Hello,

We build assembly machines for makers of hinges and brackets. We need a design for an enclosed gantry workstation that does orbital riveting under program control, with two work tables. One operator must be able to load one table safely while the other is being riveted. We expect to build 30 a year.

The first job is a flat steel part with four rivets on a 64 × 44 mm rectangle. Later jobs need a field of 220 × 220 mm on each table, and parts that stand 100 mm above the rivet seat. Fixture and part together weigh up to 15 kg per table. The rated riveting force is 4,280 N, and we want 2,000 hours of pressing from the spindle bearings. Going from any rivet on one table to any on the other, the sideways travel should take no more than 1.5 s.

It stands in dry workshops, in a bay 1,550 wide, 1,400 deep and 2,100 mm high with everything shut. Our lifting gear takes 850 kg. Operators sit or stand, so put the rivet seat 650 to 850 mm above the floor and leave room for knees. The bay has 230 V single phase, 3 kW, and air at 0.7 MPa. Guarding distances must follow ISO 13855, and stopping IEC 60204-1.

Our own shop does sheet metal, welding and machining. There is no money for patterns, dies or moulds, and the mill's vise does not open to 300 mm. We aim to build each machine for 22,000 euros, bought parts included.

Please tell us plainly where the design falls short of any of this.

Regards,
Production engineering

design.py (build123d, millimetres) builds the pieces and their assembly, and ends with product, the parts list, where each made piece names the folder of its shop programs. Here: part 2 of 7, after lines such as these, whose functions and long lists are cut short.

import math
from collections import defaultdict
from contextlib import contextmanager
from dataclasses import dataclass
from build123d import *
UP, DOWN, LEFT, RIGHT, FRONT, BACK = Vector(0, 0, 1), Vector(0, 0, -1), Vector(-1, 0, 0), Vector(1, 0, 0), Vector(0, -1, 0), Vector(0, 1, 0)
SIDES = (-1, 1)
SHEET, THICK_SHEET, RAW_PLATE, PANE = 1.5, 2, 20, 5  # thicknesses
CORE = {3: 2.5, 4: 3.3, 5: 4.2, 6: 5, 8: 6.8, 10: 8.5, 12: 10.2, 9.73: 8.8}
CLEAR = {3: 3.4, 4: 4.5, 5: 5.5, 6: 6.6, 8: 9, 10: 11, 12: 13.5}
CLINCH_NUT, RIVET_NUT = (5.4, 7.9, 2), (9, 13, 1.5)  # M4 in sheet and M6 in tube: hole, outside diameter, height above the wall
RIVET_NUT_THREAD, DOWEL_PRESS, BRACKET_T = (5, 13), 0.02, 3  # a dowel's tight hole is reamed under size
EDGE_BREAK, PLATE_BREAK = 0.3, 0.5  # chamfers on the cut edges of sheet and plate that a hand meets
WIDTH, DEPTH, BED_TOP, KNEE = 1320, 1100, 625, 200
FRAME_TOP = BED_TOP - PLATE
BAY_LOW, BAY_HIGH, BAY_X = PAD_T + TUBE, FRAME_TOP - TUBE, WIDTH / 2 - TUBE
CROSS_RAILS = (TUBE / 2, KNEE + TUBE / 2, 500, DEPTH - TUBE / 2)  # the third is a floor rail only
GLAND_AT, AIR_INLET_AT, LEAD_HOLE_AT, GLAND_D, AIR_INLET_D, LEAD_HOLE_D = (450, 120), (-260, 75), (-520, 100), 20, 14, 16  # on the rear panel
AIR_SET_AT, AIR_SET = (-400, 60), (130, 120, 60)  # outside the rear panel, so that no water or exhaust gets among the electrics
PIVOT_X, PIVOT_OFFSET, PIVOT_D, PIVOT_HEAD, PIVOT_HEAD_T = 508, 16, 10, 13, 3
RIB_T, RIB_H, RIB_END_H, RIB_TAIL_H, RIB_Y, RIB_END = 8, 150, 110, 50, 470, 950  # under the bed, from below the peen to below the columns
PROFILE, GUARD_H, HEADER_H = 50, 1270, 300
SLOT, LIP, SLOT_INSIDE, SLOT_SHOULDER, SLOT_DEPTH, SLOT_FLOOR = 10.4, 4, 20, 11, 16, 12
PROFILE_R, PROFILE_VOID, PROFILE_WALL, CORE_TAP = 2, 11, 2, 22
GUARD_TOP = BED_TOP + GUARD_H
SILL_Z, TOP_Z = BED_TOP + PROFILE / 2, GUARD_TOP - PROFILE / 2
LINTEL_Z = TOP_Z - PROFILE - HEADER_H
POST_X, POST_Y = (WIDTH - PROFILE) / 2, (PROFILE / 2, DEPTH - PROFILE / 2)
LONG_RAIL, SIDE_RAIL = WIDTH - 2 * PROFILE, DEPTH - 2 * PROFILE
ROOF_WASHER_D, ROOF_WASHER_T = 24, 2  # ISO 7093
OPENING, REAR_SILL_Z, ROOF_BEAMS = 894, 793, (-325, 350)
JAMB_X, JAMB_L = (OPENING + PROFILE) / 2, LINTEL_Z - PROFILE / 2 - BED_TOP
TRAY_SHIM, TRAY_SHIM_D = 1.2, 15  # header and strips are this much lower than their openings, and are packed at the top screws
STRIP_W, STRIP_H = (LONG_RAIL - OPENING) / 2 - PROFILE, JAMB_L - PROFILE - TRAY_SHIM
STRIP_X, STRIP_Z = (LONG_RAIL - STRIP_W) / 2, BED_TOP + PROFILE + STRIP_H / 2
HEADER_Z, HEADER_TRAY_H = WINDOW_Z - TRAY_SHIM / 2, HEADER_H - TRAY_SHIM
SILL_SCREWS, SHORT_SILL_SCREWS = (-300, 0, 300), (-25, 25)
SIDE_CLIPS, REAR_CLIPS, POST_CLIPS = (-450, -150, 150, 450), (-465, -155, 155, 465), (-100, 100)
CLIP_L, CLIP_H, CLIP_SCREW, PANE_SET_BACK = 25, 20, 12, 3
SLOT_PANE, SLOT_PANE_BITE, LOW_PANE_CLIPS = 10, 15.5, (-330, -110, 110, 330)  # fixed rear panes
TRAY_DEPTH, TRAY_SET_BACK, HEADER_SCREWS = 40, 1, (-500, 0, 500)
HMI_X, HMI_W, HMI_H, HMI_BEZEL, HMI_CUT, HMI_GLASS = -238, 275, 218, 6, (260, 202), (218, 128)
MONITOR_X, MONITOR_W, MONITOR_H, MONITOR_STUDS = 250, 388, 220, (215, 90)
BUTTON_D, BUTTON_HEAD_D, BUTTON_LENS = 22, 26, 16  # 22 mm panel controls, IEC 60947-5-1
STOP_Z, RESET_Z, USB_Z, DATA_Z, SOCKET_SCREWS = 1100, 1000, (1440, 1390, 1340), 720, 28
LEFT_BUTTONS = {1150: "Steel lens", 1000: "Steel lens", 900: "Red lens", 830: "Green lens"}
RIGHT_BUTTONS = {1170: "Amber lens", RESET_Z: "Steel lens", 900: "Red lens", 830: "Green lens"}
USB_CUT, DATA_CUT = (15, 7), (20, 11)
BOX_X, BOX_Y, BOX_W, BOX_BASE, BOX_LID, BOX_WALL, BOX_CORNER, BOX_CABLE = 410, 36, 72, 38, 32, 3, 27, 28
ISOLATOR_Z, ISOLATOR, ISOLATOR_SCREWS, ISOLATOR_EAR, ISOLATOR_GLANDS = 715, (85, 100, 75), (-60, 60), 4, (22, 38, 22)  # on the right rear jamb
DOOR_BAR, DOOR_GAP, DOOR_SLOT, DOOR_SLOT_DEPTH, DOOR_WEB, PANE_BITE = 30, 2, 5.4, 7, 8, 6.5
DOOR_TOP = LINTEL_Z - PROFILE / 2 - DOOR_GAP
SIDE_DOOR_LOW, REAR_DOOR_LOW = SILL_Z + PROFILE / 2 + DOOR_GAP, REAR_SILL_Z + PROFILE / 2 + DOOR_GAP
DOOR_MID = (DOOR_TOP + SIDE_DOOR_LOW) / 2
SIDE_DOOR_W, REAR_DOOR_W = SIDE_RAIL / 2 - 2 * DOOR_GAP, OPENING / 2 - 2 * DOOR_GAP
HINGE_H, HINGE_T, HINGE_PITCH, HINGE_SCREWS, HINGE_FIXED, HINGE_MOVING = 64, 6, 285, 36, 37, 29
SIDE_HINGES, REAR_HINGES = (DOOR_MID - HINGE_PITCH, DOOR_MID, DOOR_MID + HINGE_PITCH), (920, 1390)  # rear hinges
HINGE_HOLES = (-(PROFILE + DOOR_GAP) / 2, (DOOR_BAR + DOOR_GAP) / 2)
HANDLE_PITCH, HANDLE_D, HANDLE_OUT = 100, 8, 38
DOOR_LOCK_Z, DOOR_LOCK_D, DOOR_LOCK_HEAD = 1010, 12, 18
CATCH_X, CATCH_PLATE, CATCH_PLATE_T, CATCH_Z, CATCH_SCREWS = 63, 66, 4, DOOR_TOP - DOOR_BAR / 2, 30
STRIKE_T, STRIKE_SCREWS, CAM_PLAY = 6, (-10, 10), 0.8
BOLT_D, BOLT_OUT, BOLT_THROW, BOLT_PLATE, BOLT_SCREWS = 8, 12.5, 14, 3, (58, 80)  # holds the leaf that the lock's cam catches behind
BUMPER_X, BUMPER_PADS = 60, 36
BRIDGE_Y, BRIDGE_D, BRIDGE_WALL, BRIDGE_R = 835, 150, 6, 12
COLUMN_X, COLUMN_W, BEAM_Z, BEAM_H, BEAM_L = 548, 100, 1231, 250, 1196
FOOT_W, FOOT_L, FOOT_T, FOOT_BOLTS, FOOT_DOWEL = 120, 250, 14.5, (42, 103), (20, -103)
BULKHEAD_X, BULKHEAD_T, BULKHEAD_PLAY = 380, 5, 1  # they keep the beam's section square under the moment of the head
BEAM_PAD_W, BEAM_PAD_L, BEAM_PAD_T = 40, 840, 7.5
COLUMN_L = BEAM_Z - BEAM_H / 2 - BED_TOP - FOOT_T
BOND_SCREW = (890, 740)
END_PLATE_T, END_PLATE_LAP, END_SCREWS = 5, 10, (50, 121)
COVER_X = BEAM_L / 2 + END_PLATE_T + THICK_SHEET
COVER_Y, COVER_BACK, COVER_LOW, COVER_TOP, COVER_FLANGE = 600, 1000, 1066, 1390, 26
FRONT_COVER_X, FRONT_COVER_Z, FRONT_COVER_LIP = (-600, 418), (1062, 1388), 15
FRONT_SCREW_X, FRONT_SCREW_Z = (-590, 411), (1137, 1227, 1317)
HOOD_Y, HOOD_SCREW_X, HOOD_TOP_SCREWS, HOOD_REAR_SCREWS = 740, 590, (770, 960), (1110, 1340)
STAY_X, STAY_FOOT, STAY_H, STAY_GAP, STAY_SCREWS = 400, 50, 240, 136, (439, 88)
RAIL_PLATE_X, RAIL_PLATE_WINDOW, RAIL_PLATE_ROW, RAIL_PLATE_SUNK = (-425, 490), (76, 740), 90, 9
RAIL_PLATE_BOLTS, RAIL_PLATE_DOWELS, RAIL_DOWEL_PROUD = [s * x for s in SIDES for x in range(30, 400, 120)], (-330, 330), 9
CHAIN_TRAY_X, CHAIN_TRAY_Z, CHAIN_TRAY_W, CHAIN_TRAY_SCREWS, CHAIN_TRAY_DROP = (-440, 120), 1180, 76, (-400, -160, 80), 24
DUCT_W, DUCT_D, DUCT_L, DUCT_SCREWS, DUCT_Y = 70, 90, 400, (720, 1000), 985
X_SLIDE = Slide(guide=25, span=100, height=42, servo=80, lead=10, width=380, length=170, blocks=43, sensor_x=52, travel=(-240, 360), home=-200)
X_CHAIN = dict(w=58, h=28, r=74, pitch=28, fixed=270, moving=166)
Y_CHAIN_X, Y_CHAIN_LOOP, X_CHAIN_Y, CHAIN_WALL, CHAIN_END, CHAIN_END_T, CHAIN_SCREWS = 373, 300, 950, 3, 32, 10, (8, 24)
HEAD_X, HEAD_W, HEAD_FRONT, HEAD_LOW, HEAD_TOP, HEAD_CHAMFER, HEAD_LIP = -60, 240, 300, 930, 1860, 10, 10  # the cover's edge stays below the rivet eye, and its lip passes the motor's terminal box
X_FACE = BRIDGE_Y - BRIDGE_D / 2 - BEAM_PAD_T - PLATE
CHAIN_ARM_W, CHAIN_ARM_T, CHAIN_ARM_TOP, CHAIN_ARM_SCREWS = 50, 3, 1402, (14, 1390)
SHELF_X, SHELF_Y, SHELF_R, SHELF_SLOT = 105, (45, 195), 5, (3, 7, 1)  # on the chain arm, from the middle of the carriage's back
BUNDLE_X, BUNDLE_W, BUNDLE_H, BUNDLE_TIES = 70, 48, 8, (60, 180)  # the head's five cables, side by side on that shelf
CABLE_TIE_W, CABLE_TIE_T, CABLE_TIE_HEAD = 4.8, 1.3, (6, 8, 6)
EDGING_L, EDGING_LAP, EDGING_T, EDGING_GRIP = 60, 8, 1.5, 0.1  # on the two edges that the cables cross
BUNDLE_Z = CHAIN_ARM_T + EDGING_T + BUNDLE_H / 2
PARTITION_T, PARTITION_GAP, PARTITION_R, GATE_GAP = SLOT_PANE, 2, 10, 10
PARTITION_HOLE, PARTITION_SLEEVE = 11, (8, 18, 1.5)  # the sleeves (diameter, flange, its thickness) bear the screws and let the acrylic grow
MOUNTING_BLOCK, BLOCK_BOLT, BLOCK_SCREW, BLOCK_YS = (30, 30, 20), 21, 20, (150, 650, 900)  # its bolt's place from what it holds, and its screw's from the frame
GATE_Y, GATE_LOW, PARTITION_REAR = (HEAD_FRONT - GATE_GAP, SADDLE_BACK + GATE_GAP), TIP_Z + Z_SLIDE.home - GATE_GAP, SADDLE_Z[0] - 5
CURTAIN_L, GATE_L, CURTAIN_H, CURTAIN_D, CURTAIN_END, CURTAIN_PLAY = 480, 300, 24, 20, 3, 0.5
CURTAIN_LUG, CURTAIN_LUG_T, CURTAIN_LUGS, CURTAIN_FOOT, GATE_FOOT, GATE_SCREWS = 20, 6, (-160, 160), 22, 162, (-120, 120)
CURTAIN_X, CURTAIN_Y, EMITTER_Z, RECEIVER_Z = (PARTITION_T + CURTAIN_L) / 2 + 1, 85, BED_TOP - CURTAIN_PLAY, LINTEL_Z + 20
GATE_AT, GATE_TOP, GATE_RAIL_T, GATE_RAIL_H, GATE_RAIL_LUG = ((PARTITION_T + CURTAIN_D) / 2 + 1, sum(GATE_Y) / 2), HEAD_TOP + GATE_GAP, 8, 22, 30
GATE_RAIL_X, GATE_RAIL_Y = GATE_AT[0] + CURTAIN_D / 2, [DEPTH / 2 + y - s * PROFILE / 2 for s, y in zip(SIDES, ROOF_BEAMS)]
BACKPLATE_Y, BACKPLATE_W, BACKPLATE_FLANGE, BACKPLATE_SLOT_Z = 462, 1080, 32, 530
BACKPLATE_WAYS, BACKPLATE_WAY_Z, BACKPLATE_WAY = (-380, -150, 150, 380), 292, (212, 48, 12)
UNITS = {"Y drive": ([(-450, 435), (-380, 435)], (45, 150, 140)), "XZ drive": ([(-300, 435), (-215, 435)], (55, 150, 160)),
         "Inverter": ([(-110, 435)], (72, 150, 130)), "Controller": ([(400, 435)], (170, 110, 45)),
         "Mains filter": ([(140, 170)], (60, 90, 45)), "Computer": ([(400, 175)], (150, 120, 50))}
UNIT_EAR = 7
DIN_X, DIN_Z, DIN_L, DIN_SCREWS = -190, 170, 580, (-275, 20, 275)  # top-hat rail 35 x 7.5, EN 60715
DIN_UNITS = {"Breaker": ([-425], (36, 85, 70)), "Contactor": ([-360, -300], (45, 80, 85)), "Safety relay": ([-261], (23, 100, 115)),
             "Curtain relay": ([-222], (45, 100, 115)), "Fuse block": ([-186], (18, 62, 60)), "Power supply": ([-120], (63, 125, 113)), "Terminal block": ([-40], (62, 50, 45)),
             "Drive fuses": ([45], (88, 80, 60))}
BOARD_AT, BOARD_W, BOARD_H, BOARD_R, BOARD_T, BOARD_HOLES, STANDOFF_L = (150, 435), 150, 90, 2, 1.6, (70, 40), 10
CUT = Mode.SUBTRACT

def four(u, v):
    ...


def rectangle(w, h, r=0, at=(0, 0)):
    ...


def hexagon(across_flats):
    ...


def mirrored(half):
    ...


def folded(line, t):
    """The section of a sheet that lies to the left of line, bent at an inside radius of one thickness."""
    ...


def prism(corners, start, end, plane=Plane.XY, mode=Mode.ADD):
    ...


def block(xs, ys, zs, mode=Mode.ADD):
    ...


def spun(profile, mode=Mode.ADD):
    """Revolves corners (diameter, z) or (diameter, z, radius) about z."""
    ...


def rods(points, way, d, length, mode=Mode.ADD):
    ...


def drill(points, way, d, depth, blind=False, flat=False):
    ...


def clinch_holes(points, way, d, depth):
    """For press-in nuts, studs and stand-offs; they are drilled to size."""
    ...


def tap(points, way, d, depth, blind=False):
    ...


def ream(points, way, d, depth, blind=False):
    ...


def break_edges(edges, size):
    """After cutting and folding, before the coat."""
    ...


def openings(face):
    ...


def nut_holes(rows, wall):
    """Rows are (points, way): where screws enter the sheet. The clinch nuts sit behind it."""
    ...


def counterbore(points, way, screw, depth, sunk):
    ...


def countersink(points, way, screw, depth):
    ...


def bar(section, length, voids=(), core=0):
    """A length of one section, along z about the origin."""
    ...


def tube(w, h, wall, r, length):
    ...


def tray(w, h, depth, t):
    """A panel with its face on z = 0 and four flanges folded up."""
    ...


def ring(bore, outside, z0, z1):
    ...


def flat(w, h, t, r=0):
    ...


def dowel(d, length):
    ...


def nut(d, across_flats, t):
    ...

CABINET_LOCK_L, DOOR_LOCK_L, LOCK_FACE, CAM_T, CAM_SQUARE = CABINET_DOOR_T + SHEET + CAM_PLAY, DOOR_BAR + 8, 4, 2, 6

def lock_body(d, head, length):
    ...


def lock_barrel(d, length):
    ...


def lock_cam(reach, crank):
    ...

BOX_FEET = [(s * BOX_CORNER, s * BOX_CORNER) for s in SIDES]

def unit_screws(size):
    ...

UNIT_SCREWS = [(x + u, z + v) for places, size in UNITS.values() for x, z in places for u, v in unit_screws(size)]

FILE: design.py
BACKPLATE_NUTS = [([(x, 0, z) for x, z in UNIT_SCREWS] + [(DIN_X + x, 0, DIN_Z) for x in DIN_SCREWS], BACK)]
BACKPLATE_Z = (BAY_LOW + RIVET_NUT[2], BACKPLATE_SLOT_Z + 15)
BACKPLATE_SPACER = RIB_Y - BACKPLATE_Y - THICK_SHEET


def make_backplate():
    """Stands on the inner floor rail, its face on y = 0; the slots at its top take up what the welded frame is off."""
    low, high = BACKPLATE_Z
    with BuildPart() as part:
        prism(folded([(0, high), (0, low), (BACKPLATE_FLANGE, low)], THICK_SHEET), -BACKPLATE_W / 2, BACKPLATE_W / 2, Plane.YZ)
        drill([(s * PIVOT_X, CROSS_RAILS[2] - PIVOT_OFFSET - BACKPLATE_Y, low) for s in SIDES], UP, CLEAR[6], THICK_SHEET)
        for s in SIDES:
            prism(rectangle(CLEAR[6], CLEAR[6] + 6, CLEAR[6] / 2, (s * PIVOT_X, BACKPLATE_SLOT_Z)), -THICK_SHEET, 0, Plane.XZ, CUT)
        for x in BACKPLATE_WAYS:
            prism(rectangle(*BACKPLATE_WAY, (x, BACKPLATE_WAY_Z)), -THICK_SHEET, 0, Plane.XZ, CUT)
        nut_holes(BACKPLATE_NUTS, THICK_SHEET)
        clinch_holes([(BOARD_AT[0] + u, 0, BOARD_AT[1] + v) for u, v in four(*BOARD_HOLES)], BACK, 4.2, THICK_SHEET)
    return part.part


def make_backplate_spacer():
    return ring(CLEAR[6], 15, 0, BACKPLATE_SPACER)


def make_edge_guard():
    """Lines a cable way of the backplate."""
    w, h, r = BACKPLATE_WAY
    with BuildPart() as part:
        for more, z0, z1 in ((2, 0, 1.5), (0, -THICK_SHEET, 0), (0.7, -THICK_SHEET - 1.5, -THICK_SHEET)):
            prism(rectangle(w + 2 * more, h + 2 * more, r + more), z0, z1)
        prism(rectangle(w - 3, h - 3, r - 1.5), -THICK_SHEET - 1.5, 1.5, mode=CUT)
    return part.part


def screwed_unit(size):
    w, h, depth = size
    prism(rectangle(w, h + 4 * UNIT_EAR, 3), 0, 2)
    prism(rectangle(w, h, 2), 2, depth)
    drill([(x, y, 2) for x, y in unit_screws(size)], DOWN, CLEAR[4], 2)


def drive(size):
    """A finned case with its display, mains, motor, control and encoder sockets down the front."""
    w, h, depth = size
    with BuildPart() as part:
        screwed_unit(size)
        for k in range(1, 6):
            block((w / 2 - 12, w / 2), (-h / 2, h / 2), (k * 14, k * 14 + 8), CUT)
        block((-16, 16), (h / 2 - 22, h / 2 - 8), (depth - 1, depth), CUT)
        for x in (-10, 10):
            for y in (-40, 10):
                block((x - 6, x + 6), (y - 18, y + 18), (depth, depth + 10))
    return part.part


def make_y_drive():
    return drive(UNITS["Y drive"][1])


def make_xz_drive():
    return drive(UNITS["XZ drive"][1])


def make_inverter():
    return drive(UNITS["Inverter"][1])


def make_controller():
    w, h, depth = size = UNITS["Controller"][1]
    with BuildPart() as part:
        screwed_unit(size)
        for y in (-40, 0, 40):
            block((8 - w / 2, w / 2 - 8), (y - 7, y + 7), (depth, depth + 10))
    return part.part


def make_computer():
    """Fanless: a finned case with one row of sockets."""
    w, h, depth = size = UNITS["Computer"][1]
    with BuildPart() as part:
        screwed_unit(size)
        with Locations((0, 20, depth)), GridLocations(10, 0, 13, 1):
            Box(5, h - 56, 16, mode=CUT)
        block((8 - w / 2, w / 2 - 8), (-47, -23), (depth, depth + 10))
    return part.part


def make_mains_filter():
    with BuildPart() as part:
        screwed_unit(UNITS["Mains filter"][1])
    return part.part


def make_air_set():
    """Dump valve, filter-regulator with bowl and gauge, and pressure switch on one bracket."""
    w, h, depth = AIR_SET
    with BuildPart() as part:
        screwed_unit((w, h, 4))
        block((-w / 2, w / 2), (-5, 35), (4, depth))
        rods([(0, -5, depth / 2 + 2)], FRONT, 38, 50)
        rods([(0, 35, depth / 2 + 2)], BACK, 30, 22)
        rods([(0, 15, depth)], UP, 36, 14)
        block((-w / 2, 30 - w / 2), (35, 58), (12, depth - 8))
    return part.part


def make_din_rail():
    with BuildPart() as part:
        prism(mirrored([(13.5, 0), (13.5, 6.5), (17.5, 6.5), (17.5, 7.5), (12.5, 7.5), (12.5, 1)]), -DIN_L / 2, DIN_L / 2, Plane.YZ)
        drill([(x, 0, 1) for x in DIN_SCREWS], DOWN, CLEAR[4], 1)
    return part.part


def din_unit(name):
    w, h, depth = DIN_UNITS[name][1]
    with BuildPart() as part:
        prism(mirrored([(h / 2, 4), (h / 2, 0.7 * depth), (0.27 * h, 0.7 * depth), (0.27 * h, depth)]), -w / 2, w / 2, Plane.YZ)
        prism(mirrored([(17, 4), (17, 6.5), (17.5, 6.5), (17.5, 7.5)]), -w / 2, w / 2, Plane.YZ, CUT)
    return part.part


def make_breaker():
    return din_unit("Breaker")


def make_contactor():
    return din_unit("Contactor")


def make_safety_relay():
    return din_unit("Safety relay")


def make_curtain_relay():
    return din_unit("Curtain relay")


def make_drive_fuses():
    return din_unit("Drive fuses")


def make_fuse_block():
    return din_unit("Fuse block")


def make_power_supply():
    return din_unit("Power supply")


def make_terminal_block():
    return din_unit("Terminal block")


def make_interface_board():
    with BuildPart() as part:
        prism(rectangle(BOARD_W, BOARD_H, BOARD_R), 0, BOARD_T)
        drill([(x, y, 0) for x, y in four(*BOARD_HOLES)], UP, 3.2, BOARD_T)
    return part.part


def make_standoff():
    return ring(3, 4.2, 0, STANDOFF_L)


# Parts in the rear panel: z runs into the panel from its face.


def make_mains_gland():
    with BuildPart() as part:
        prism(hexagon(24), -6, 0)
        spun([(0, -26), (17, -26), (23, -20), (23, -6), (GLAND_D, -6), (GLAND_D, 10), (0, 10)])
        rods([(0, 0, -26)], UP, 10, 36, CUT)
    return part.part


def make_gland_nut():
    return nut(GLAND_D, 26, 6)


def make_air_inlet():
    with BuildPart() as part:
        prism(hexagon(17), -7, 0)
        spun([(0, -22), (13, -22), (13, -7), (AIR_INLET_D, -7), (AIR_INLET_D, 14), (0, 14)])
        rods([(0, 0, -22)], UP, 6, 36, CUT)
    return part.part


def make_air_inlet_nut():
    return nut(AIR_INLET_D, 17, 4)


def make_panel_nut():
    return nut(BUTTON_D, 25, 3)


# Guard. Each member lies along z about its middle.


def quarter_turns(corners):
    return [[(p[0] * c - p[1] * s, p[0] * s + p[1] * c, *p[2:]) for p in corners] for c, s in ((1, 0), (0, 1), (-1, 0), (0, -1))]


def guard_section():
    half, void = PROFILE / 2, PROFILE / 2 - PROFILE_WALL - PROFILE_VOID / 2
    slot = [(SLOT / 2, half), (SLOT / 2, half - LIP), (SLOT_INSIDE / 2, half - LIP), (SLOT_INSIDE / 2, half - SLOT_SHOULDER), (SLOT_FLOOR / 2, half - SLOT_DEPTH)]
    sides = quarter_turns([(half, half, PROFILE_R), *mirrored(slot)])
    return [p for side in sides for p in side], [rectangle(PROFILE_VOID, PROFILE_VOID, 0, at) for at in four(void, void)]


def guard_member(length, tapped=SIDES, key_holes=(), cross_key_holes=(), bolts=(), keeper=False):
    """The ends are tapped for core screws, whose heads lie in the slot of the next member; a key reaches them through the key holes."""
    section, voids = guard_section()
    floor = PROFILE / 2 - SLOT_DEPTH
    with BuildPart() as part:
        bar(section, length, voids, CORE[8])
        for end in tapped:
            tap([(0, 0, end * length / 2)], DOWN * end, 8, CORE_TAP)
        if key_holes or bolts:
            drill([(0, floor, z) for z in (*key_holes, *bolts)], FRONT, CLEAR[6], 2 * floor)
        if cross_key_holes:
            drill([(floor, 0, z) for z in cross_key_holes], LEFT, CLEAR[6], 2 * floor)
        if keeper:
            drill([(DOOR_BAR + BOLT_OUT - PROFILE / 2, PROFILE / 2, DOOR_GAP + DOOR_BAR / 2)], FRONT, BOLT_D + 1.5, PROFILE_WALL)
    return part.part


def make_post():
    levels = [z - BED_TOP - GUARD_H / 2 for z in (SILL_Z, LINTEL_Z, TOP_Z)]
    return guard_member(GUARD_H, (1,), levels, levels)


def make_side_sill():
    return guard_member(SIDE_RAIL, bolts=SILL_SCREWS, keeper=True)


def make_short_sill():
    return guard_member(STRIP_W, bolts=SHORT_SILL_SCREWS)


def make_rear_sill():
    return guard_member(OPENING)


def make_side_lintel():
    return guard_member(SIDE_RAIL)


def make_long_lintel():
    return guard_member(LONG_RAIL, key_holes=[s * JAMB_X for s in SIDES])


def make_jamb():
    return guard_member(JAMB_L, (1,), cross_key_holes=[z - BED_TOP - JAMB_L / 2 for z in (SILL_Z, REAR_SILL_Z)])


def make_roof_side_rail():
    return guard_member(SIDE_RAIL, cross_key_holes=ROOF_BEAMS)


def make_roof_rail():
    return guard_member(LONG_RAIL)


def slot_strip_section():
    """Its face on y = 0; the barbs on its legs catch behind the lips of the slot."""
    side, leg, barb = SLOT / 2 - 0.1, 0.8, 0.45
    return mirrored([(side, 0), (side, -LIP), (side + barb, -LIP), (side + barb, -LIP - 0.4), (side - 0.3, -LIP - 2), (side - leg, -LIP - 2), (side - leg, -leg)])


POST_STRIPS = (SIDE_HINGES[0] - HINGE_H / 2 - BED_TOP, HINGE_PITCH - HINGE_H, GUARD_TOP - SIDE_HINGES[2] - HINGE_H / 2)
CATCH_REACH = CATCH_X + CATCH_PLATE / 2
STRIPS = {"Post strip": GUARD_H, "Long strip": LONG_RAIL, "Side strip": SIDE_RAIL, "Jamb strip": JAMB_L, "Sill strip": STRIP_W,
          "Low hinge strip": POST_STRIPS[0], "Middle hinge strip": POST_STRIPS[1], "High hinge strip": POST_STRIPS[2],
          "Side catch strip": SIDE_RAIL / 2 - CATCH_REACH, "Rear catch strip": LONG_RAIL / 2 - CATCH_REACH, "Middle catch strip": 2 * CATCH_X - CATCH_PLATE}


def slot_strip(name):
    with BuildPart() as part:
        bar(slot_strip_section(), STRIPS[name])
    return part.part


def make_post_strip():
    return slot_strip("Post strip")


def make_long_strip():
    return slot_strip("Long strip")


def make_side_strip():
    return slot_strip("Side strip")


def make_jamb_strip():
    return slot_strip("Jamb strip")


def make_sill_strip():
    return slot_strip("Sill strip")


def make_low_hinge_strip():
    return slot_strip("Low hinge strip")


def make_middle_hinge_strip():
    return slot_strip("Middle hinge strip")


def make_high_hinge_strip():
    return slot_strip("High hinge strip")


def make_side_catch_strip():
    return slot_strip("Side catch strip")


def make_rear_catch_strip():
    return slot_strip("Rear catch strip")


def make_middle_catch_strip():
    return slot_strip("Middle catch strip")


# Slot fittings: the face of the profile is z = 0, and the slot runs along y.
SLOT_NUT_Z, NUT_HOLES = (-LIP - 5.5, -1), [s * HINGE_SCREWS / 2 for s in SIDES]
CLIP_FACE = PROFILE / 2 - PANE_SET_BACK - PANE


def slot_foot(length, top):
    prism(mirrored([(SLOT / 2 - 0.2, top), (SLOT / 2 - 0.2, -LIP), (SLOT_INSIDE / 2 - 0.5, -LIP), (SLOT_INSIDE / 2 - 0.5, SLOT_NUT_Z[0])]), -length / 2, length / 2, Plane.XZ)


def slot_nut(length, holes):
    with BuildPart() as part:
        slot_foot(length, SLOT_NUT_Z[1])
        tap([(0, y, 0) for y in holes], DOWN, 5, SLOT_DEPTH)
    return part.part


def make_slot_nut():
    return slot_nut(16, [0])


def make_double_slot_nut():
    return slot_nut(HINGE_SCREWS + 14, NUT_HOLES)


def make_pane_clip():
    with BuildPart() as part:
        prism([(-10, 0), (CLIP_FACE, 0), (CLIP_FACE, CLIP_H), (-10, CLIP_H, 6)], -CLIP_L / 2, CLIP_L / 2, Plane.XZ)
        slot_foot(CLIP_L / 2, 0)
        tap([(CLIP_FACE, 0, CLIP_SCREW)], LEFT, 5, 12)
    return part.part


def window_screws(length, clips):
    return [(x, s * (HEADER_H / 2 - CLIP_SCREW), PANE) for x in clips for s in SIDES] + [(s * (length / 2 - CLIP_SCREW), y, PANE) for y in POST_CLIPS for s in SIDES]


def window(length, clips):
    with BuildPart() as part:
        prism(rectangle(length - 2, HEADER_H - 2, 3), 0, PANE)
        drill(window_screws(length, clips), DOWN, CLEAR[6], PANE)
    return part.part


def make_side_window():
    return window(SIDE_RAIL, SIDE_CLIPS)


def make_rear_window():
    return window(LONG_RAIL, REAR_CLIPS)


def make_roof_washer():
    return ring(8.4, ROOF_WASHER_D, 0, ROOF_WASHER_T)


def make_roof():
    with BuildPart() as part:
        prism(rectangle(WIDTH, DEPTH, PROFILE_R), 0, PANE)
        drill([(x, y, PANE) for x, y in four(POST_X, (DEPTH - PROFILE) / 2)], DOWN, CLEAR[10], PANE)
    return part.part


LOW_PANE_H = REAR_SILL_Z - PROFILE / 2 - BED_TOP
LOW_PANE_Z = BED_TOP + LOW_PANE_H / 2
LOW_PANE_SCREWS = [(x, LOW_PANE_H / 2 - CLIP_SCREW, PANE) for x in LOW_PANE_CLIPS] + [(s * (OPENING / 2 - CLIP_SCREW), 0, PANE) for s in SIDES]
NARROW_PANE_Z = (BED_TOP + PROFILE - SLOT_DEPTH + 6, BED_TOP + JAMB_L + SLOT_PANE_BITE)


def make_narrow_pane():
    """It stands on the heads of the sill's bolts."""
    return flat(STRIP_W + 2 * SLOT_PANE_BITE, NARROW_PANE_Z[1] - NARROW_PANE_Z[0], SLOT_PANE)


def make_low_pane():
    with BuildPart() as part:
        prism(rectangle(OPENING - 2, LOW_PANE_H - 2, 3), 0, PANE)
        drill(LOW_PANE_SCREWS, DOWN, CLEAR[6], PANE)
    return part.part


def light_curtain(length, way):
    """Lies along x; its window is on z = 0, and looks up or down."""
    prism(rectangle(CURTAIN_D, CURTAIN_H, 2, (0, -way.Z * CURTAIN_H / 2)), -length / 2, length / 2, Plane.YZ)
    block((CURTAIN_END - length / 2, length / 2 - CURTAIN_END), (-5, 5), (0, -way.Z), CUT)


def make_curtain_emitter():
    """Hangs in the bed's slot by two lugs, so that the work is slid in over it."""
    under = FRAME_TOP - EMITTER_Z
    with BuildPart() as part:
        light_curtain(CURTAIN_L, UP)
        for x in CURTAIN_LUGS:
            prism(rectangle(CURTAIN_LUG, CURTAIN_FOOT + CURTAIN_D, 2, (x, CURTAIN_FOOT / 2)), under - CURTAIN_LUG_T, under)
        drill([(x, CURTAIN_FOOT, under) for x in CURTAIN_LUGS], DOWN, CLEAR[5], CURTAIN_LUG_T)
    return part.part


def make_curtain_receiver():
    """Its two brackets reach to the lintel's inner slot."""
    lintel, slot, t = PROFILE - CURTAIN_Y, LINTEL_Z - RECEIVER_Z, CURTAIN_LUG_T
    low = slot - CURTAIN_LUG / 2
    with BuildPart() as part:
        light_curtain(CURTAIN_L, DOWN)
        for x in CURTAIN_LUGS:
            prism([(lintel, low), (lintel + t, low), (lintel + t, t, 2), (0, t), (0, 2 * t), (lintel, 2 * t, 2)], x - CURTAIN_LUG / 2, x + CURTAIN_LUG / 2, Plane.YZ)
        drill([(x, lintel, slot) for x in CURTAIN_LUGS], BACK, CLEAR[5], t)
    return part.part


def make_gate_curtain_emitter():
    with BuildPart() as part:
        light_curtain(GATE_L, UP)
        prism(rectangle(2 * GATE_FOOT + CURTAIN_LUG, CURTAIN_D, 2), -CURTAIN_H, CURTAIN_LUG_T - CURTAIN_H)
        drill([(s * GATE_FOOT, 0, -CURTAIN_H) for s in SIDES], UP, CLEAR[5], CURTAIN_LUG_T)
    return part.part


def make_gate_curtain_receiver():
    with BuildPart() as part:
        light_curtain(GATE_L, DOWN)
        drill([(x, CURTAIN_D / 2, CURTAIN_H / 2) for x in GATE_SCREWS], FRONT, CLEAR[4], CURTAIN_D)
    return part.part


GATE_RAIL_SCREWS = [(GATE_AT[1] + y, GATE_TOP + CURTAIN_H / 2) for y in GATE_SCREWS]

# Where each block stands on the bed or the guard, and the way that this face looks
GATE_RAIL_SEATS = [(Vector(0, y, TOP_Z), out) for y, out in zip(GATE_RAIL_Y, (BACK, FRONT))]
PARTITION_SEATS = [(Vector(0, y, BED_TOP), UP) for y in BLOCK_YS] + [(Vector(0, PROFILE, LINTEL_Z), BACK), (Vector(0, DEPTH - PROFILE, REAR_SILL_Z), FRONT)]


def block_screws(seats):
    return [(at.Y + out.Y * BLOCK_SCREW, at.Z + out.Z * BLOCK_SCREW, 0) for at, out in seats]


def make_partition():
    """Its x and y are the machine's y and z. It begins behind the beams of the stations' curtains, and its rear part is low enough to slide in under the saddle."""
    front, lintel, rear, top = CURTAIN_Y + CURTAIN_D / 2 + PARTITION_GAP, PROFILE + PARTITION_GAP, DEPTH - PROFILE - PARTITION_GAP, GUARD_TOP - PROFILE - PARTITION_GAP
    corners = [(front, BED_TOP), (rear, BED_TOP), (rear, PARTITION_REAR), (GATE_Y[1], PARTITION_REAR), (GATE_Y[1], GATE_LOW), (GATE_Y[0], GATE_LOW),
               (GATE_Y[0], top), (lintel, top), (lintel, BED_TOP + JAMB_L), (front, BED_TOP + JAMB_L)]
    with BuildPart() as part:
        prism([(*p, PARTITION_R) for p in corners], 0, PARTITION_T)
        drill(block_screws(PARTITION_SEATS), UP, PARTITION_HOLE, PARTITION_T)
    return part.part


def make_partition_sleeve():
    d, flange, t = PARTITION_SLEEVE
    with BuildPart() as part:
        spun([(5.3, 0), (d, 0), (d, PARTITION_T), (flange, PARTITION_T), (flange, PARTITION_T + t), (5.3, PARTITION_T + t)])
    return part.part


def make_mounting_block():
    """Its +y face lies on the frame, and its +x face against what it holds."""
    w, h, length = MOUNTING_BLOCK
    with BuildPart() as part:
        bar(rectangle(w, h), length)
        drill([(w / 2 - BLOCK_BOLT, h / 2, 0)], FRONT, CLEAR[5], h)
        tap([(w / 2, h / 2 - BLOCK_SCREW, 0)], LEFT, 5, 10, blind=True)
    return part.part


def make_gate_rail():
    """Its x and y are the machine's y and z. It spans the roof beams over the head, and carries the gate's receiver."""
    (front, rear), low, top = GATE_RAIL_Y, TOP_Z - GATE_RAIL_LUG / 2, GATE_TOP + GATE_RAIL_H
    corners = [(front + PARTITION_GAP, low), (front + GATE_RAIL_LUG, low), (front + GATE_RAIL_LUG, GATE_TOP), (rear - GATE_RAIL_LUG, GATE_TOP), (rear - GATE_RAIL_LUG, low),
               (rear - PARTITION_GAP, low), (rear - PARTITION_GAP, top), (front + PARTITION_GAP, top)]
    with BuildPart() as part:
        prism([(*p, 5) for p in corners], 0, GATE_RAIL_T)
        drill(block_screws(GATE_RAIL_SEATS), UP, CLEAR[5], GATE_RAIL_T)
        tap(level(GATE_RAIL_SCREWS, 0), UP, 4, GATE_RAIL_T)
    return part.part


def make_isolator():
    """Its back on z = 0, and its two glands downward."""
    (w, h, depth), (x, z, length) = ISOLATOR, ISOLATOR_GLANDS
    with BuildPart() as part:
        prism(rectangle(30, 2 * ISOLATOR_SCREWS[1] + 20, 5), 0, ISOLATOR_EAR)
        prism(rectangle(w, h, 6), 0, depth)
        prism(rectangle(64, 64, 5), depth, depth + 8)
        prism(rectangle(12, 48, 5), depth + 8, depth + 28)
        rods([(s * x, -h / 2, z) for s in SIDES], FRONT, 23, length)
        drill([(0, y, 0) for y in ISOLATOR_SCREWS], UP, CLEAR[5], ISOLATOR_EAR)
    return part.part


# Front panels: the face is z = 0, x runs to the right and y down.
TRAY_SCREW = PROFILE / 2 - TRAY_SET_BACK


def flange_holes(places, h):
    for s in SIDES:
        drill([(x, s * h / 2, TRAY_SCREW) for x in places], FRONT * s, CLEAR[5], SHEET)


def make_tray_shim():
    return ring(5.3, TRAY_SHIM_D, 0, TRAY_SHIM)


def make_header():
    with BuildPart() as part:
        tray(LONG_RAIL - 1, HEADER_TRAY_H, TRAY_DEPTH, SHEET)
        flange_holes(HEADER_SCREWS, HEADER_TRAY_H)
        prism(rectangle(*HMI_CUT, 1, (HMI_X, 0)), 0, SHEET, mode=CUT)
        prism(rectangle(MONITOR_W, MONITOR_H, 1, (MONITOR_X, 0)), 0, SHEET, mode=CUT)
        flange_tips = [edge for edge in part.edges().group_by(Axis.Z)[-1] if edge.length > 2 * SHEET]
        break_edges(openings(part.faces().sort_by(Axis.Z)[0]) + flange_tips, EDGE_BREAK)
        clinch_holes([(MONITOR_X + x, y, 0) for x, y in four(*MONITOR_STUDS)], UP, 4, SHEET)
    return part.part


def button_strip(heights):
    tray(STRIP_W - 1, STRIP_H, TRAY_DEPTH, SHEET)
    flange_holes([0], STRIP_H)
    drill([(0, STRIP_Z - z, 0) for z in heights], UP, BUTTON_D + 0.3, SHEET)


def make_left_button_strip():
    with BuildPart() as part:
        button_strip(LEFT_BUTTONS)
    return part.part


def make_right_button_strip():
    with BuildPart() as part:
        button_strip([*RIGHT_BUTTONS, STOP_Z])
        for z, cut in [(z, USB_CUT) for z in USB_Z] + [(DATA_Z, DATA_CUT)]:
            prism(rectangle(cut[0] + 0.4, cut[1] + 0.4, 1, (0, STRIP_Z - z)), 0, SHEET, mode=CUT)
            drill([(s * SOCKET_SCREWS / 2, STRIP_Z - z, 0) for s in SIDES], UP, CLEAR[3], SHEET)
    return part.part


HMI_BODY, HMI_CLAMPS = (HMI_CUT[0] - 1, HMI_CUT[1] - 1), 90


def make_touch_panel():
    with BuildPart() as part:
        prism(rectangle(HMI_W, HMI_H, 8), -HMI_BEZEL, 0)
        prism(rectangle(*HMI_BODY, 3), 0, 36)
        prism(rectangle(HMI_GLASS[0] + 2.4, HMI_GLASS[1] + 2.4), -HMI_BEZEL, 1 - HMI_BEZEL, mode=CUT)
        for x, y in four(HMI_CLAMPS, HMI_BODY[1] / 2):
            block((x - 6, x + 6), (y - 4, y + 4), (12, 18), CUT)
    return part.part


def make_touch_glass():
    return flat(*HMI_GLASS, 1)


def make_screen_clamp():
    with BuildPart() as part:
        block((-6, 6), (-4, 12), (12, 18))
        rods([(0, 7, SHEET)], UP, 4, 26)
    return part.part


def make_monitor():
    with BuildPart() as part:
        prism(rectangle(2 * MONITOR_STUDS[0] + 16, MONITOR_H + 24, 3), 0, 2)
        prism(rectangle(MONITOR_W + 12, MONITOR_H + 20, 3), 2, 34)
        drill([(x, y, 0) for x, y in four(*MONITOR_STUDS)], UP, CLEAR[4], 2)
    return part.part


def make_monitor_glass():
    return flat(MONITOR_W - 1, MONITOR_H - 1, 1, 1)


def make_monitor_stud():
    return dowel(4, 10)


def make_monitor_nut():
    return nut(4, 7, 3.2)


def make_push_button():
    with BuildPart() as part:
        spun([(0, 2), (BUTTON_LENS, 2), (BUTTON_LENS, -3), (BUTTON_HEAD_D - 4, -3), (BUTTON_HEAD_D, -1), (BUTTON_HEAD_D, 0), (BUTTON_D, 0), (BUTTON_D, 18), (18, 18), (18, 30), (0, 30)])
    return part.part


def make_lens():
    with BuildPart() as part:
        spun([(0, -4), (BUTTON_LENS, -4, 1), (BUTTON_LENS, 2), (0, 2)])
    return part.part


def make_stop_button():
    with BuildPart() as part:
        spun([(0, -9), (20, -9), (BUTTON_HEAD_D + 2, -4), (BUTTON_HEAD_D + 2, 0), (BUTTON_D, 0), (BUTTON_D, 18), (20, 18), (20, 36), (0, 36)])
    return part.part


def make_stop_mushroom():
    with BuildPart() as part:
        spun([(0, -30), (34, -29, 5), (34, -20), (18, -16), (18, -9), (0, -9)])
    return part.part


def socket(cut):
    with BuildPart() as part:
        prism(rectangle(SOCKET_SCREWS + 10, cut[1] + 4, 3), SHEET, SHEET + 8)
        prism(rectangle(*cut, 1), -1, 26)
        prism(rectangle(cut[0] - 2.5, cut[1] - 2.5), -1, 8, mode=CUT)
        tap([(s * SOCKET_SCREWS / 2, 0, SHEET) for s in SIDES], UP, 3, 8)
    return part.part


def make_usb_socket():
    return socket(USB_CUT)


def make_data_socket():
    return socket(DATA_CUT)


BOX_POSTS = [(s * BOX_CORNER, -s * BOX_CORNER) for s in SIDES]


def make_button_box():
    with BuildPart() as part:
        prism(rectangle(BOX_W, BOX_W, 4), 0, BOX_BASE)
        prism(rectangle(BOX_W - 2 * BOX_WALL, BOX_W - 2 * BOX_WALL, 1), BOX_WALL, BOX_BASE, mode=CUT)
        rods([(x, y, 0) for x, y in BOX_POSTS], UP, 13, BOX_BASE)
        tap([(x, y, BOX_BASE) for x, y in BOX_POSTS], DOWN, 4, 14)
        drill([(x, y, 0) for x, y in BOX_FEET], UP, CLEAR[4], BOX_WALL)
        drill([(0, BOX_CABLE, 0)], UP, 8, BOX_WALL)
        for way in (FRONT, LEFT, RIGHT):
            drill([way * BOX_W / 2 + UP * BOX_BASE / 2], -way, 20, 1, blind=True, flat=True)
    return part.part


def make_button_box_lid():
    with BuildPart() as part:
        prism(rectangle(BOX_W, BOX_W, 4), 0, BOX_LID)
        fillet(part.edges().group_by(Axis.Z)[-1], 2)
        prism(rectangle(BOX_W - 2 * BOX_WALL, BOX_W - 2 * BOX_WALL, 1), 0, BOX_LID - BOX_WALL, mode=CUT)
        rods([(x, y, 0) for x, y in BOX_POSTS], UP, 13, BOX_LID - BOX_WALL)
        counterbore([(x, y, BOX_LID) for x, y in BOX_POSTS], DOWN, 4, BOX_LID, 6)
        drill([(0, 0, BOX_LID)], DOWN, BUTTON_D + 0.3, BOX_WALL)
    return part.part


# Guard doors. A bar lies along z, its pane slots face x; a stile's corner screws enter from +x.


def door_section():
    half, void_h = DOOR_BAR / 2, DOOR_BAR / 2 - DOOR_SLOT / 2 - 3
    side = [(half, -half, 1.5), (half, -DOOR_SLOT / 2), (half - DOOR_SLOT_DEPTH, -DOOR_SLOT / 2), (half - DOOR_SLOT_DEPTH, DOOR_SLOT / 2), (half, DOOR_SLOT / 2), (half, half, 1.5)]
    void_w = half - 1.5 - DOOR_WEB / 2
    voids = [rectangle(void_w, void_h, 0, at) for at in four((DOOR_WEB + void_w) / 2, half - 1.5 - void_h / 2)]
    return mirrored(side), voids


def door_rails(low):
    return low + DOOR_BAR / 2, DOOR_MID, DOOR_TOP - DOOR_BAR / 2


def stile(low, hinges=(), lock=False, bolt=False):
    middle, (section, voids) = (low + DOOR_TOP) / 2, door_section()
    with BuildPart() as part:
        bar(section, DOOR_TOP - low, voids, CORE[6])
        counterbore([(DOOR_BAR / 2, 0, z - middle) for z in door_rails(low)], LEFT, 6, DOOR_BAR, DOOR_SLOT_DEPTH + 1)
        if hinges:
            tap([(0, DOOR_BAR / 2, z + dz - middle) for z in hinges for dz in NUT_HOLES], FRONT, 5, DOOR_BAR)
        else:
            drill([(0, DOOR_BAR / 2, DOOR_MID + s * HANDLE_PITCH / 2 - middle) for s in SIDES], FRONT, CLEAR[5], DOOR_BAR)
        if lock:
            drill([(0, DOOR_BAR / 2, DOOR_LOCK_Z - middle)], FRONT, DOOR_LOCK_D + 0.2, DOOR_BAR)
        if bolt:
            tap([(0, -DOOR_BAR / 2, low + z - middle) for z in BOLT_SCREWS], BACK, 4, 8, blind=True)
    return part.part


def make_side_hinge_stile():
    return stile(SIDE_DOOR_LOW, SIDE_HINGES)


def make_side_handle_stile():
    return stile(SIDE_DOOR_LOW, bolt=True)


def make_side_lock_stile():
    return stile(SIDE_DOOR_LOW, lock=True)


def make_rear_hinge_stile():
    return stile(REAR_DOOR_LOW, REAR_HINGES)


def make_rear_handle_stile():
    return stile(REAR_DOOR_LOW)


def door_rail(width, strike=False):
    """Its +y face looks into the machine."""
    length, (section, voids) = width - 2 * DOOR_BAR, door_section()
    with BuildPart() as part:
        bar(section, length, voids, CORE[6])
        for end in SIDES:
            tap([(0, 0, end * length / 2)], DOWN * end, 6, 16)
        if strike:
            tap([(0, DOOR_BAR / 2, length / 2 + DOOR_BAR + DOOR_GAP - CATCH_X + z) for z in STRIKE_SCREWS], FRONT, 3, 7, blind=True)
    return part.part


def make_side_door_rail():
    return door_rail(SIDE_DOOR_W)


def make_rear_door_rail():
    return door_rail(REAR_DOOR_W)


def make_side_door_top_rail():
    return door_rail(SIDE_DOOR_W, strike=True)


def make_rear_door_top_rail():
    return door_rail(REAR_DOOR_W, strike=True)


def door_pane(width, low, high):
    return flat(width - 2 * DOOR_BAR + 2 * PANE_BITE, high - low - DOOR_BAR + 2 * PANE_BITE, PANE)


def make_side_door_pane():
    return door_pane(SIDE_DOOR_W, *door_rails(SIDE_DOOR_LOW)[:2])


def make_rear_door_low_pane():
    return door_pane(REAR_DOOR_W, *door_rails(REAR_DOOR_LOW)[:2])


def make_rear_door_high_pane():
    return door_pane(REAR_DOOR_W, *door_rails(REAR_DOOR_LOW)[1:])


def hinge_leaf(reach, screw_x, knuckles, gaps):
    """Its back on y = 0, the pin along z."""
    with BuildPart() as part:
        prism(rectangle(abs(reach), HINGE_H, 3, (reach / 2, 0)), -HINGE_T, 0, Plane.XZ)
        for z0, z1 in gaps:
            block((-HINGE_T - 0.3, HINGE_T + 0.3), (0, 2 * HINGE_T), (z0, z1), CUT)
        for z0, z1 in knuckles:
            rods([(0, HINGE_T, z0)], UP, 2 * HINGE_T - 0.4, z1 - z0)
        countersink([(screw_x, HINGE_T, z) for z in NUT_HOLES], FRONT, 5, HINGE_T)
        if reach < 0:
            rods([(0, HINGE_T, -HINGE_H / 2)], UP, 6, HINGE_H)
        else:
            rods([(0, HINGE_T, -HINGE_H / 2)], UP, 6.1, HINGE_H, CUT)
    return part.part


HINGE_ENDS = [(-HINGE_H / 2, -HINGE_H / 4), (HINGE_H / 4, HINGE_H / 2)]


def make_hinge_frame_leaf():
    return hinge_leaf(-HINGE_FIXED, HINGE_HOLES[0], HINGE_ENDS, [(-HINGE_H / 4, HINGE_H / 4)])


def make_hinge_door_leaf():
    knuckle = HINGE_H / 4 - 0.05
    return hinge_leaf(HINGE_MOVING, HINGE_HOLES[1], [(-knuckle, knuckle)], [(-HINGE_H / 2, -knuckle), (knuckle, HINGE_H / 2)])


def make_bow_handle():
    with BuildPart() as part:
        with BuildLine(Plane.XZ):
            FilletPolyline((-HANDLE_PITCH / 2, 0), (-HANDLE_PITCH / 2, HANDLE_OUT), (HANDLE_PITCH / 2, HANDLE_OUT), (HANDLE_PITCH / 2, 0), radius=12)
        with BuildSketch(), Locations((-HANDLE_PITCH / 2, 0)):
            Circle(HANDLE_D / 2)
        sweep()
        tap([(s * HANDLE_PITCH / 2, 0, 0) for s in SIDES], UP, 5, 12)
    return part.part


def make_door_lock():
    return lock_body(DOOR_LOCK_D, DOOR_LOCK_HEAD, DOOR_LOCK_L)


def make_door_lock_barrel():
    """With its key, and the spare that hangs from the key's bow."""
    with BuildPart() as part:
        lock_barrel(DOOR_LOCK_D, DOOR_LOCK_L)
        prism(rectangle(7, 8, 0, (0, -7)), -1, 1, Plane.YZ)
        prism(rectangle(22, 22, 8, (0, -19)), -1, 1, Plane.YZ)
        prism(rectangle(24, 18, 7, (19, -19)), 1, 3, Plane.YZ)
        prism(rectangle(28, 7, 2, (40, -19)), 1, 3, Plane.YZ)
    return part.part


def make_door_lock_cam():
    return lock_cam(40, DOOR_LOCK_L - DOOR_BAR - CAM_PLAY)


def make_door_lock_nut():
    return nut(DOOR_LOCK_D, 18, 6)


BOLT_KNOB_Z, BOLT_KNOB_D = 14, 5


def make_door_bolt():
    """Its back on y = 0; z = 0 is the lower edge of the door."""
    with BuildPart() as part:
        prism(rectangle(22, 88, 3, (0, 46)), -BOLT_PLATE, 0, Plane.XZ)
        prism(mirrored([(8, BOLT_PLATE), (8, BOLT_OUT + 7, 4)]), 5, 48)
        rods([(0, BOLT_OUT, 0)], UP, BOLT_D + 0.1, 48, CUT)
        prism(rectangle(BOLT_KNOB_D + 0.1, BOLT_THROW + BOLT_KNOB_D, 0, (0, BOLT_KNOB_Z + BOLT_THROW / 2)), -BOLT_OUT - 7, -BOLT_OUT, Plane.XZ, CUT)
        drill([(0, 0, z) for z in BOLT_SCREWS], BACK, CLEAR[4], BOLT_PLATE)
    return part.part


def make_door_bolt_pin():
    with BuildPart() as part:
        with Locations((0, BOLT_OUT, 4 - BOLT_THROW)):
            Cone(BOLT_D / 2 - 1, BOLT_D / 2, 2, align=(Align.CENTER, Align.CENTER, Align.MAX))
        rods([(0, BOLT_OUT, 4 - BOLT_THROW)], UP, BOLT_D, 42)
        rods([(0, BOLT_OUT, BOLT_KNOB_Z)], BACK, BOLT_KNOB_D, 11)
        rods([(0, BOLT_OUT + 11, BOLT_KNOB_Z)], BACK, 10, 7)
    return part.part


CATCH_T, CATCH_DROP = PROFILE - DOOR_BAR - STRIKE_T, LINTEL_Z - CATCH_Z


def make_catch_plate():
    """Hangs from the lintel's inner slot, which lies on y = 0."""
    top, low, half = PROFILE / 2 - 3, -CATCH_DROP - 8, CATCH_PLATE / 2
    with BuildPart() as part:
        prism(mirrored([(half, low, 4), (half, top, 10)]), 0, CATCH_PLATE_T)
        drill([(x, 0, 0) for x in NUT_HOLES], UP, CLEAR[5], CATCH_PLATE_T)
        drill([(s * CATCH_SCREWS / 2, -CATCH_DROP, 0) for s in SIDES], UP, CLEAR[4], CATCH_PLATE_T)
    return part.part


def make_door_catch():
    with BuildPart() as part:
        prism(rectangle(48, 22, 3), 0, CATCH_T)
        tap([(s * CATCH_SCREWS / 2, 0, 0) for s in SIDES], UP, 4, 10)
    return part.part


def make_strike_plate():
    """The switch's actuator: a coded tag and a pole plate in one case."""
    with BuildPart() as part:
        prism(rectangle(48, 20, 3), 0, STRIKE_T)
        countersink([(x, 0, STRIKE_T) for x in STRIKE_SCREWS], DOWN, 3, STRIKE_T)
    return part.part


def make_door_bumper():
    """A set screw jacks its foot against the lips of the sill's slot, under the door; the door's lower rail shuts on its two pads."""
    face, level_z = PROFILE / 2 - DOOR_BAR, DOOR_GAP + DOOR_BAR / 2
    with BuildPart() as part:
        slot_foot(BUMPER_PADS, 0)
        prism(rectangle(28, BUMPER_PADS + 14, 3, (-6, 0)), 0, DOOR_GAP - 0.5)
        prism(rectangle(BUMPER_PADS + 14, level_z + 10, 0, (0, level_z / 2 + 5)), face - 7, face - 3, Plane.YZ)
        rods([(face, s * BUMPER_PADS / 2, level_z) for s in SIDES], LEFT, 13, 13)
        tap([(0, 0, DOOR_GAP)], DOWN, 5, SLOT_DEPTH)
    return part.part


# Bridge


def make_foot():
    with BuildPart() as part:
        prism(rectangle(FOOT_W, FOOT_L, 6), 0, FOOT_T)
        drill([(x, y, FOOT_T) for x, y in four(*FOOT_BOLTS)], DOWN, CLEAR[12], FOOT_T)
        drill([(0, 0, FOOT_T)], DOWN, 20, FOOT_T)
        ream([(*FOOT_DOWEL, FOOT_T)], DOWN, 10, FOOT_T)
    return part.part


COLUMN_Z = BED_TOP + FOOT_T + COLUMN_L / 2


def make_column():
    with BuildPart() as part:
        tube(COLUMN_W, BRIDGE_D, BRIDGE_WALL, BRIDGE_R, COLUMN_L)
        tap([(-COLUMN_W / 2, BOND_SCREW[0] - BRIDGE_Y, BOND_SCREW[1] - COLUMN_Z)], RIGHT, 5, BRIDGE_WALL)
        tap([(0, BRIDGE_D / 2, z - COLUMN_Z) for z in DUCT_SCREWS], FRONT, 5, BRIDGE_WALL)
    return part.part


def make_beam():
    """Along z; its +x wall is the front and +y the underside. The holes behind the pads clear the tap and the reamer."""
    with BuildPart() as part:
        tube(BRIDGE_D, BEAM_H, BRIDGE_WALL, BRIDGE_R, BEAM_L)
        drill([(BRIDGE_D / 2, s * RAIL_PLATE_ROW, z) for s in SIDES for z in (*RAIL_PLATE_BOLTS, *RAIL_PLATE_DOWELS)], LEFT, CLEAR[10], BRIDGE_WALL)
        tap([(-BRIDGE_D / 2, BEAM_Z - CHAIN_TRAY_Z + CHAIN_TRAY_DROP, z) for z in CHAIN_TRAY_SCREWS], RIGHT, 5, BRIDGE_WALL)
    return part.part


def make_beam_pad():
    """Along z; its +y face is milled after welding, square to the soles of the feet."""
    with BuildPart() as part:
        bar(rectangle(BEAM_PAD_W, BEAM_PAD_T), BEAM_PAD_L)
        tap([(0, BEAM_PAD_T / 2, z) for z in RAIL_PLATE_BOLTS], FRONT, 8, BEAM_PAD_T)
        ream([(0, BEAM_PAD_T / 2, z) for z in RAIL_PLATE_DOWELS], FRONT, 6 - DOWEL_PRESS, BEAM_PAD_T)
    return part.part


def make_bulkhead():
    with BuildPart() as part:
        prism(rectangle(BRIDGE_D - 2 * BRIDGE_WALL - BULKHEAD_PLAY, BEAM_H - 2 * BRIDGE_WALL - BULKHEAD_PLAY, BRIDGE_R - BRIDGE_WALL), 0, BULKHEAD_T)
        drill([(0, 0, 0)], UP, 40, BULKHEAD_T)
    return part.part


def make_beam_end_plate():
    with BuildPart() as part:
        prism(rectangle(BRIDGE_D + 2 * END_PLATE_LAP, BEAM_H + 2 * END_PLATE_LAP, 8), 0, END_PLATE_T)
        tap([(x, y, END_PLATE_T) for x, y in four(*END_SCREWS)], DOWN, 4, END_PLATE_T)
        drill([(0, 0, END_PLATE_T)], DOWN, 20, END_PLATE_T)
    return part.part


def end_cover_nuts(side):
    x = side * (HOOD_SCREW_X - COVER_X)
    rows = [([(x, y, COVER_TOP - SHEET) for y in HOOD_TOP_SCREWS], DOWN), ([(x, COVER_BACK - SHEET, z) for z in HOOD_REAR_SCREWS], FRONT)]
    return rows + [([(COVER_X + FRONT_SCREW_X[0], COVER_Y + SHEET, z) for z in FRONT_SCREW_Z], BACK)] * (side < 0)


def end_cover(side, front_reach):
    """Its face on x = 0, at the height and depth where it stands; flanges at the top, the rear and the front."""
    t, y0, y1, top = THICK_SHEET, COVER_Y + SHEET, COVER_BACK - SHEET, COVER_TOP - SHEET
    line = [(-side * front_reach, y0), (0, y0), (0, y1), (-side * COVER_FLANGE, y1)]
    lid = [(0, COVER_LOW), (0, top), (-side * COVER_FLANGE, top)]
    with BuildPart() as part:
        prism(folded(line[::side], t), COVER_LOW, top - 2 * t)
        prism(folded(lid[::side], t), 2 * t - y1, -y0 - 2 * t, Plane.XZ)
        drill([(0, BRIDGE_Y + y, BEAM_Z + z) for y, z in four(*END_SCREWS)], LEFT * side, CLEAR[4], t)
        nut_holes(end_cover_nuts(side), t)
        if side > 0:
            drill([(FRONT_SCREW_X[1] - COVER_X, y0, z) for z in FRONT_SCREW_Z], BACK, CLEAR[4], t)
    return part.part


def make_left_end_cover():
    return end_cover(-1, COVER_FLANGE)


def make_motor_cover():
    return end_cover(1, COVER_X - STAY_X - 4)


def make_front_cover():
    """It stands inside the loop of the saddle."""
    low, top = FRONT_COVER_Z
    with BuildPart() as part:
        prism(folded([(FRONT_COVER_LIP, top), (0, top), (0, low), (FRONT_COVER_LIP, low)], SHEET), COVER_FLANGE + 4 - COVER_X, STAY_X - 4, Plane.YZ)
        block(FRONT_COVER_X, (0, SHEET), (low + 2 * SHEET, top - 2 * SHEET))
        drill([(x, 0, z) for x in FRONT_SCREW_X for z in FRONT_SCREW_Z], BACK, CLEAR[4], SHEET)
    return part.part


HOOD_SCREWS = ([(s * HOOD_SCREW_X, y, COVER_TOP) for s in SIDES for y in HOOD_TOP_SCREWS], [(s * HOOD_SCREW_X, COVER_BACK, z) for s in SIDES for z in HOOD_REAR_SCREWS])


def make_hood():
    with BuildPart() as part:
        prism(folded([(COVER_BACK, COVER_LOW), (COVER_BACK, COVER_TOP), (HOOD_Y, COVER_TOP)], SHEET), 4 - COVER_X, COVER_X - 4, Plane.YZ)
        drill(HOOD_SCREWS[0], DOWN, CLEAR[4], SHEET)
        drill(HOOD_SCREWS[1], FRONT, CLEAR[4], SHEET)
    return part.part


STAY_FRONT = COVER_Y + SHEET + THICK_SHEET
STAY_NUTS = [([(FRONT_SCREW_X[1] - STAY_X, STAY_FRONT, z - BEAM_Z) for z in FRONT_SCREW_Z], BACK)]


def make_cover_stay():
    """Straddles the X drive housing, and carries the joint of the two front covers."""
    t, front = THICK_SHEET, STAY_FRONT
    with BuildPart() as part:
        bar(folded([(STAY_FOOT, X_FACE), (0, X_FACE), (0, front), (COVER_FLANGE, front)], t), STAY_H)
        prism(rectangle(2 * (X_SLIDE.height + X_SLIDE.servo / 2 + 8), STAY_GAP, 6, (X_FACE, 0)), 0, STAY_FOOT, Plane.YZ, CUT)
        drill([(STAY_SCREWS[0] - STAY_X, X_FACE - t, s * STAY_SCREWS[1]) for s in SIDES], BACK, CLEAR[5], t)
        nut_holes(STAY_NUTS, t)
    return part.part


X_CHAIN_LOOP = HEAD_X + CHAIN_END / 2 - X_CHAIN["moving"]
X_CHAIN_TOP = CHAIN_TRAY_Z + 2 * X_CHAIN["r"] + X_CHAIN["h"] + CHAIN_END_T
BEAM_BACK = BRIDGE_Y + BRIDGE_D / 2
TRAY_NUTS = [([(X_CHAIN_LOOP + X_CHAIN["fixed"] - x, X_CHAIN_Y - BEAM_BACK, 0) for x in CHAIN_SCREWS], DOWN)]


def make_chain_tray():
    with BuildPart() as part:
        prism(folded([(CHAIN_TRAY_W, 0), (0, 0), (0, -CHAIN_TRAY_DROP - 12)], THICK_SHEET), *CHAIN_TRAY_X, Plane.YZ)
        drill([(x, THICK_SHEET, -CHAIN_TRAY_DROP) for x in CHAIN_TRAY_SCREWS], FRONT, CLEAR[5], THICK_SHEET)
        nut_holes(TRAY_NUTS, THICK_SHEET)
    return part.part


def make_chain_arm():
    """Reaches from the back of the X carriage over the beam. The head's cables are tied to its shelf, so they touch neither beam nor hood."""
    reach = X_CHAIN_Y - X_FACE + X_SLIDE.under
    with BuildPart() as part:
        prism(folded([(0, CHAIN_ARM_TOP - X_CHAIN_TOP), (0, 0), (reach + 20, 0)], CHAIN_ARM_T), -CHAIN_ARM_W / 2, CHAIN_ARM_W / 2, Plane.YZ)
        prism([(0, SHELF_Y[0]), *[(SHELF_X, y, SHELF_R) for y in SHELF_Y], (0, SHELF_Y[1])], 0, CHAIN_ARM_T)
        for at in [(BUNDLE_X + s * (BUNDLE_W + SHELF_SLOT[0]) / 2, y) for s in SIDES for y in BUNDLE_TIES]:
            prism(rectangle(*SHELF_SLOT, at), 0, CHAIN_ARM_T, mode=CUT)
        drill([(s * CHAIN_ARM_SCREWS[0], CHAIN_ARM_T, CHAIN_ARM_SCREWS[1] - X_CHAIN_TOP) for s in SIDES], FRONT, CLEAR[5], CHAIN_ARM_T)
        drill([(CHAIN_END / 2 - x, reach, CHAIN_ARM_T) for x in CHAIN_SCREWS], DOWN, CLEAR[4], CHAIN_ARM_T)
    return part.part


def make_shelf_edging():
    """A U along z, open toward +y; its lips are closer than the sheet is thick."""
    outer, inner = CHAIN_ARM_T / 2 + EDGING_T, CHAIN_ARM_T / 2 - EDGING_GRIP
    with BuildPart() as part:
        bar(mirrored([(outer, -EDGING_T, EDGING_T), (outer, EDGING_LAP), (inner, EDGING_LAP), (inner, 0)]), EDGING_L)
    return part.part


def make_cable_tie():
    """Drawn tight round the cables and the shelf, whose underside is z = 0, with its tail cut off."""
    def loop(t):
        return mirrored([(BUNDLE_W / 2 + t, -t, t), (BUNDLE_W / 2 + t, BUNDLE_Z + BUNDLE_H / 2 + t, BUNDLE_H / 2 + t)])
    with BuildPart() as part:
        prism(loop(CABLE_TIE_T), -CABLE_TIE_W / 2, CABLE_TIE_W / 2, Plane.XZ)
        with Locations((-(BUNDLE_W + CABLE_TIE_HEAD[0]) / 2, 0, BUNDLE_Z)):
            Box(*CABLE_TIE_HEAD)
        prism(loop(0), -CABLE_TIE_W / 2, CABLE_TIE_W / 2, Plane.XZ, CUT)
    return part.part
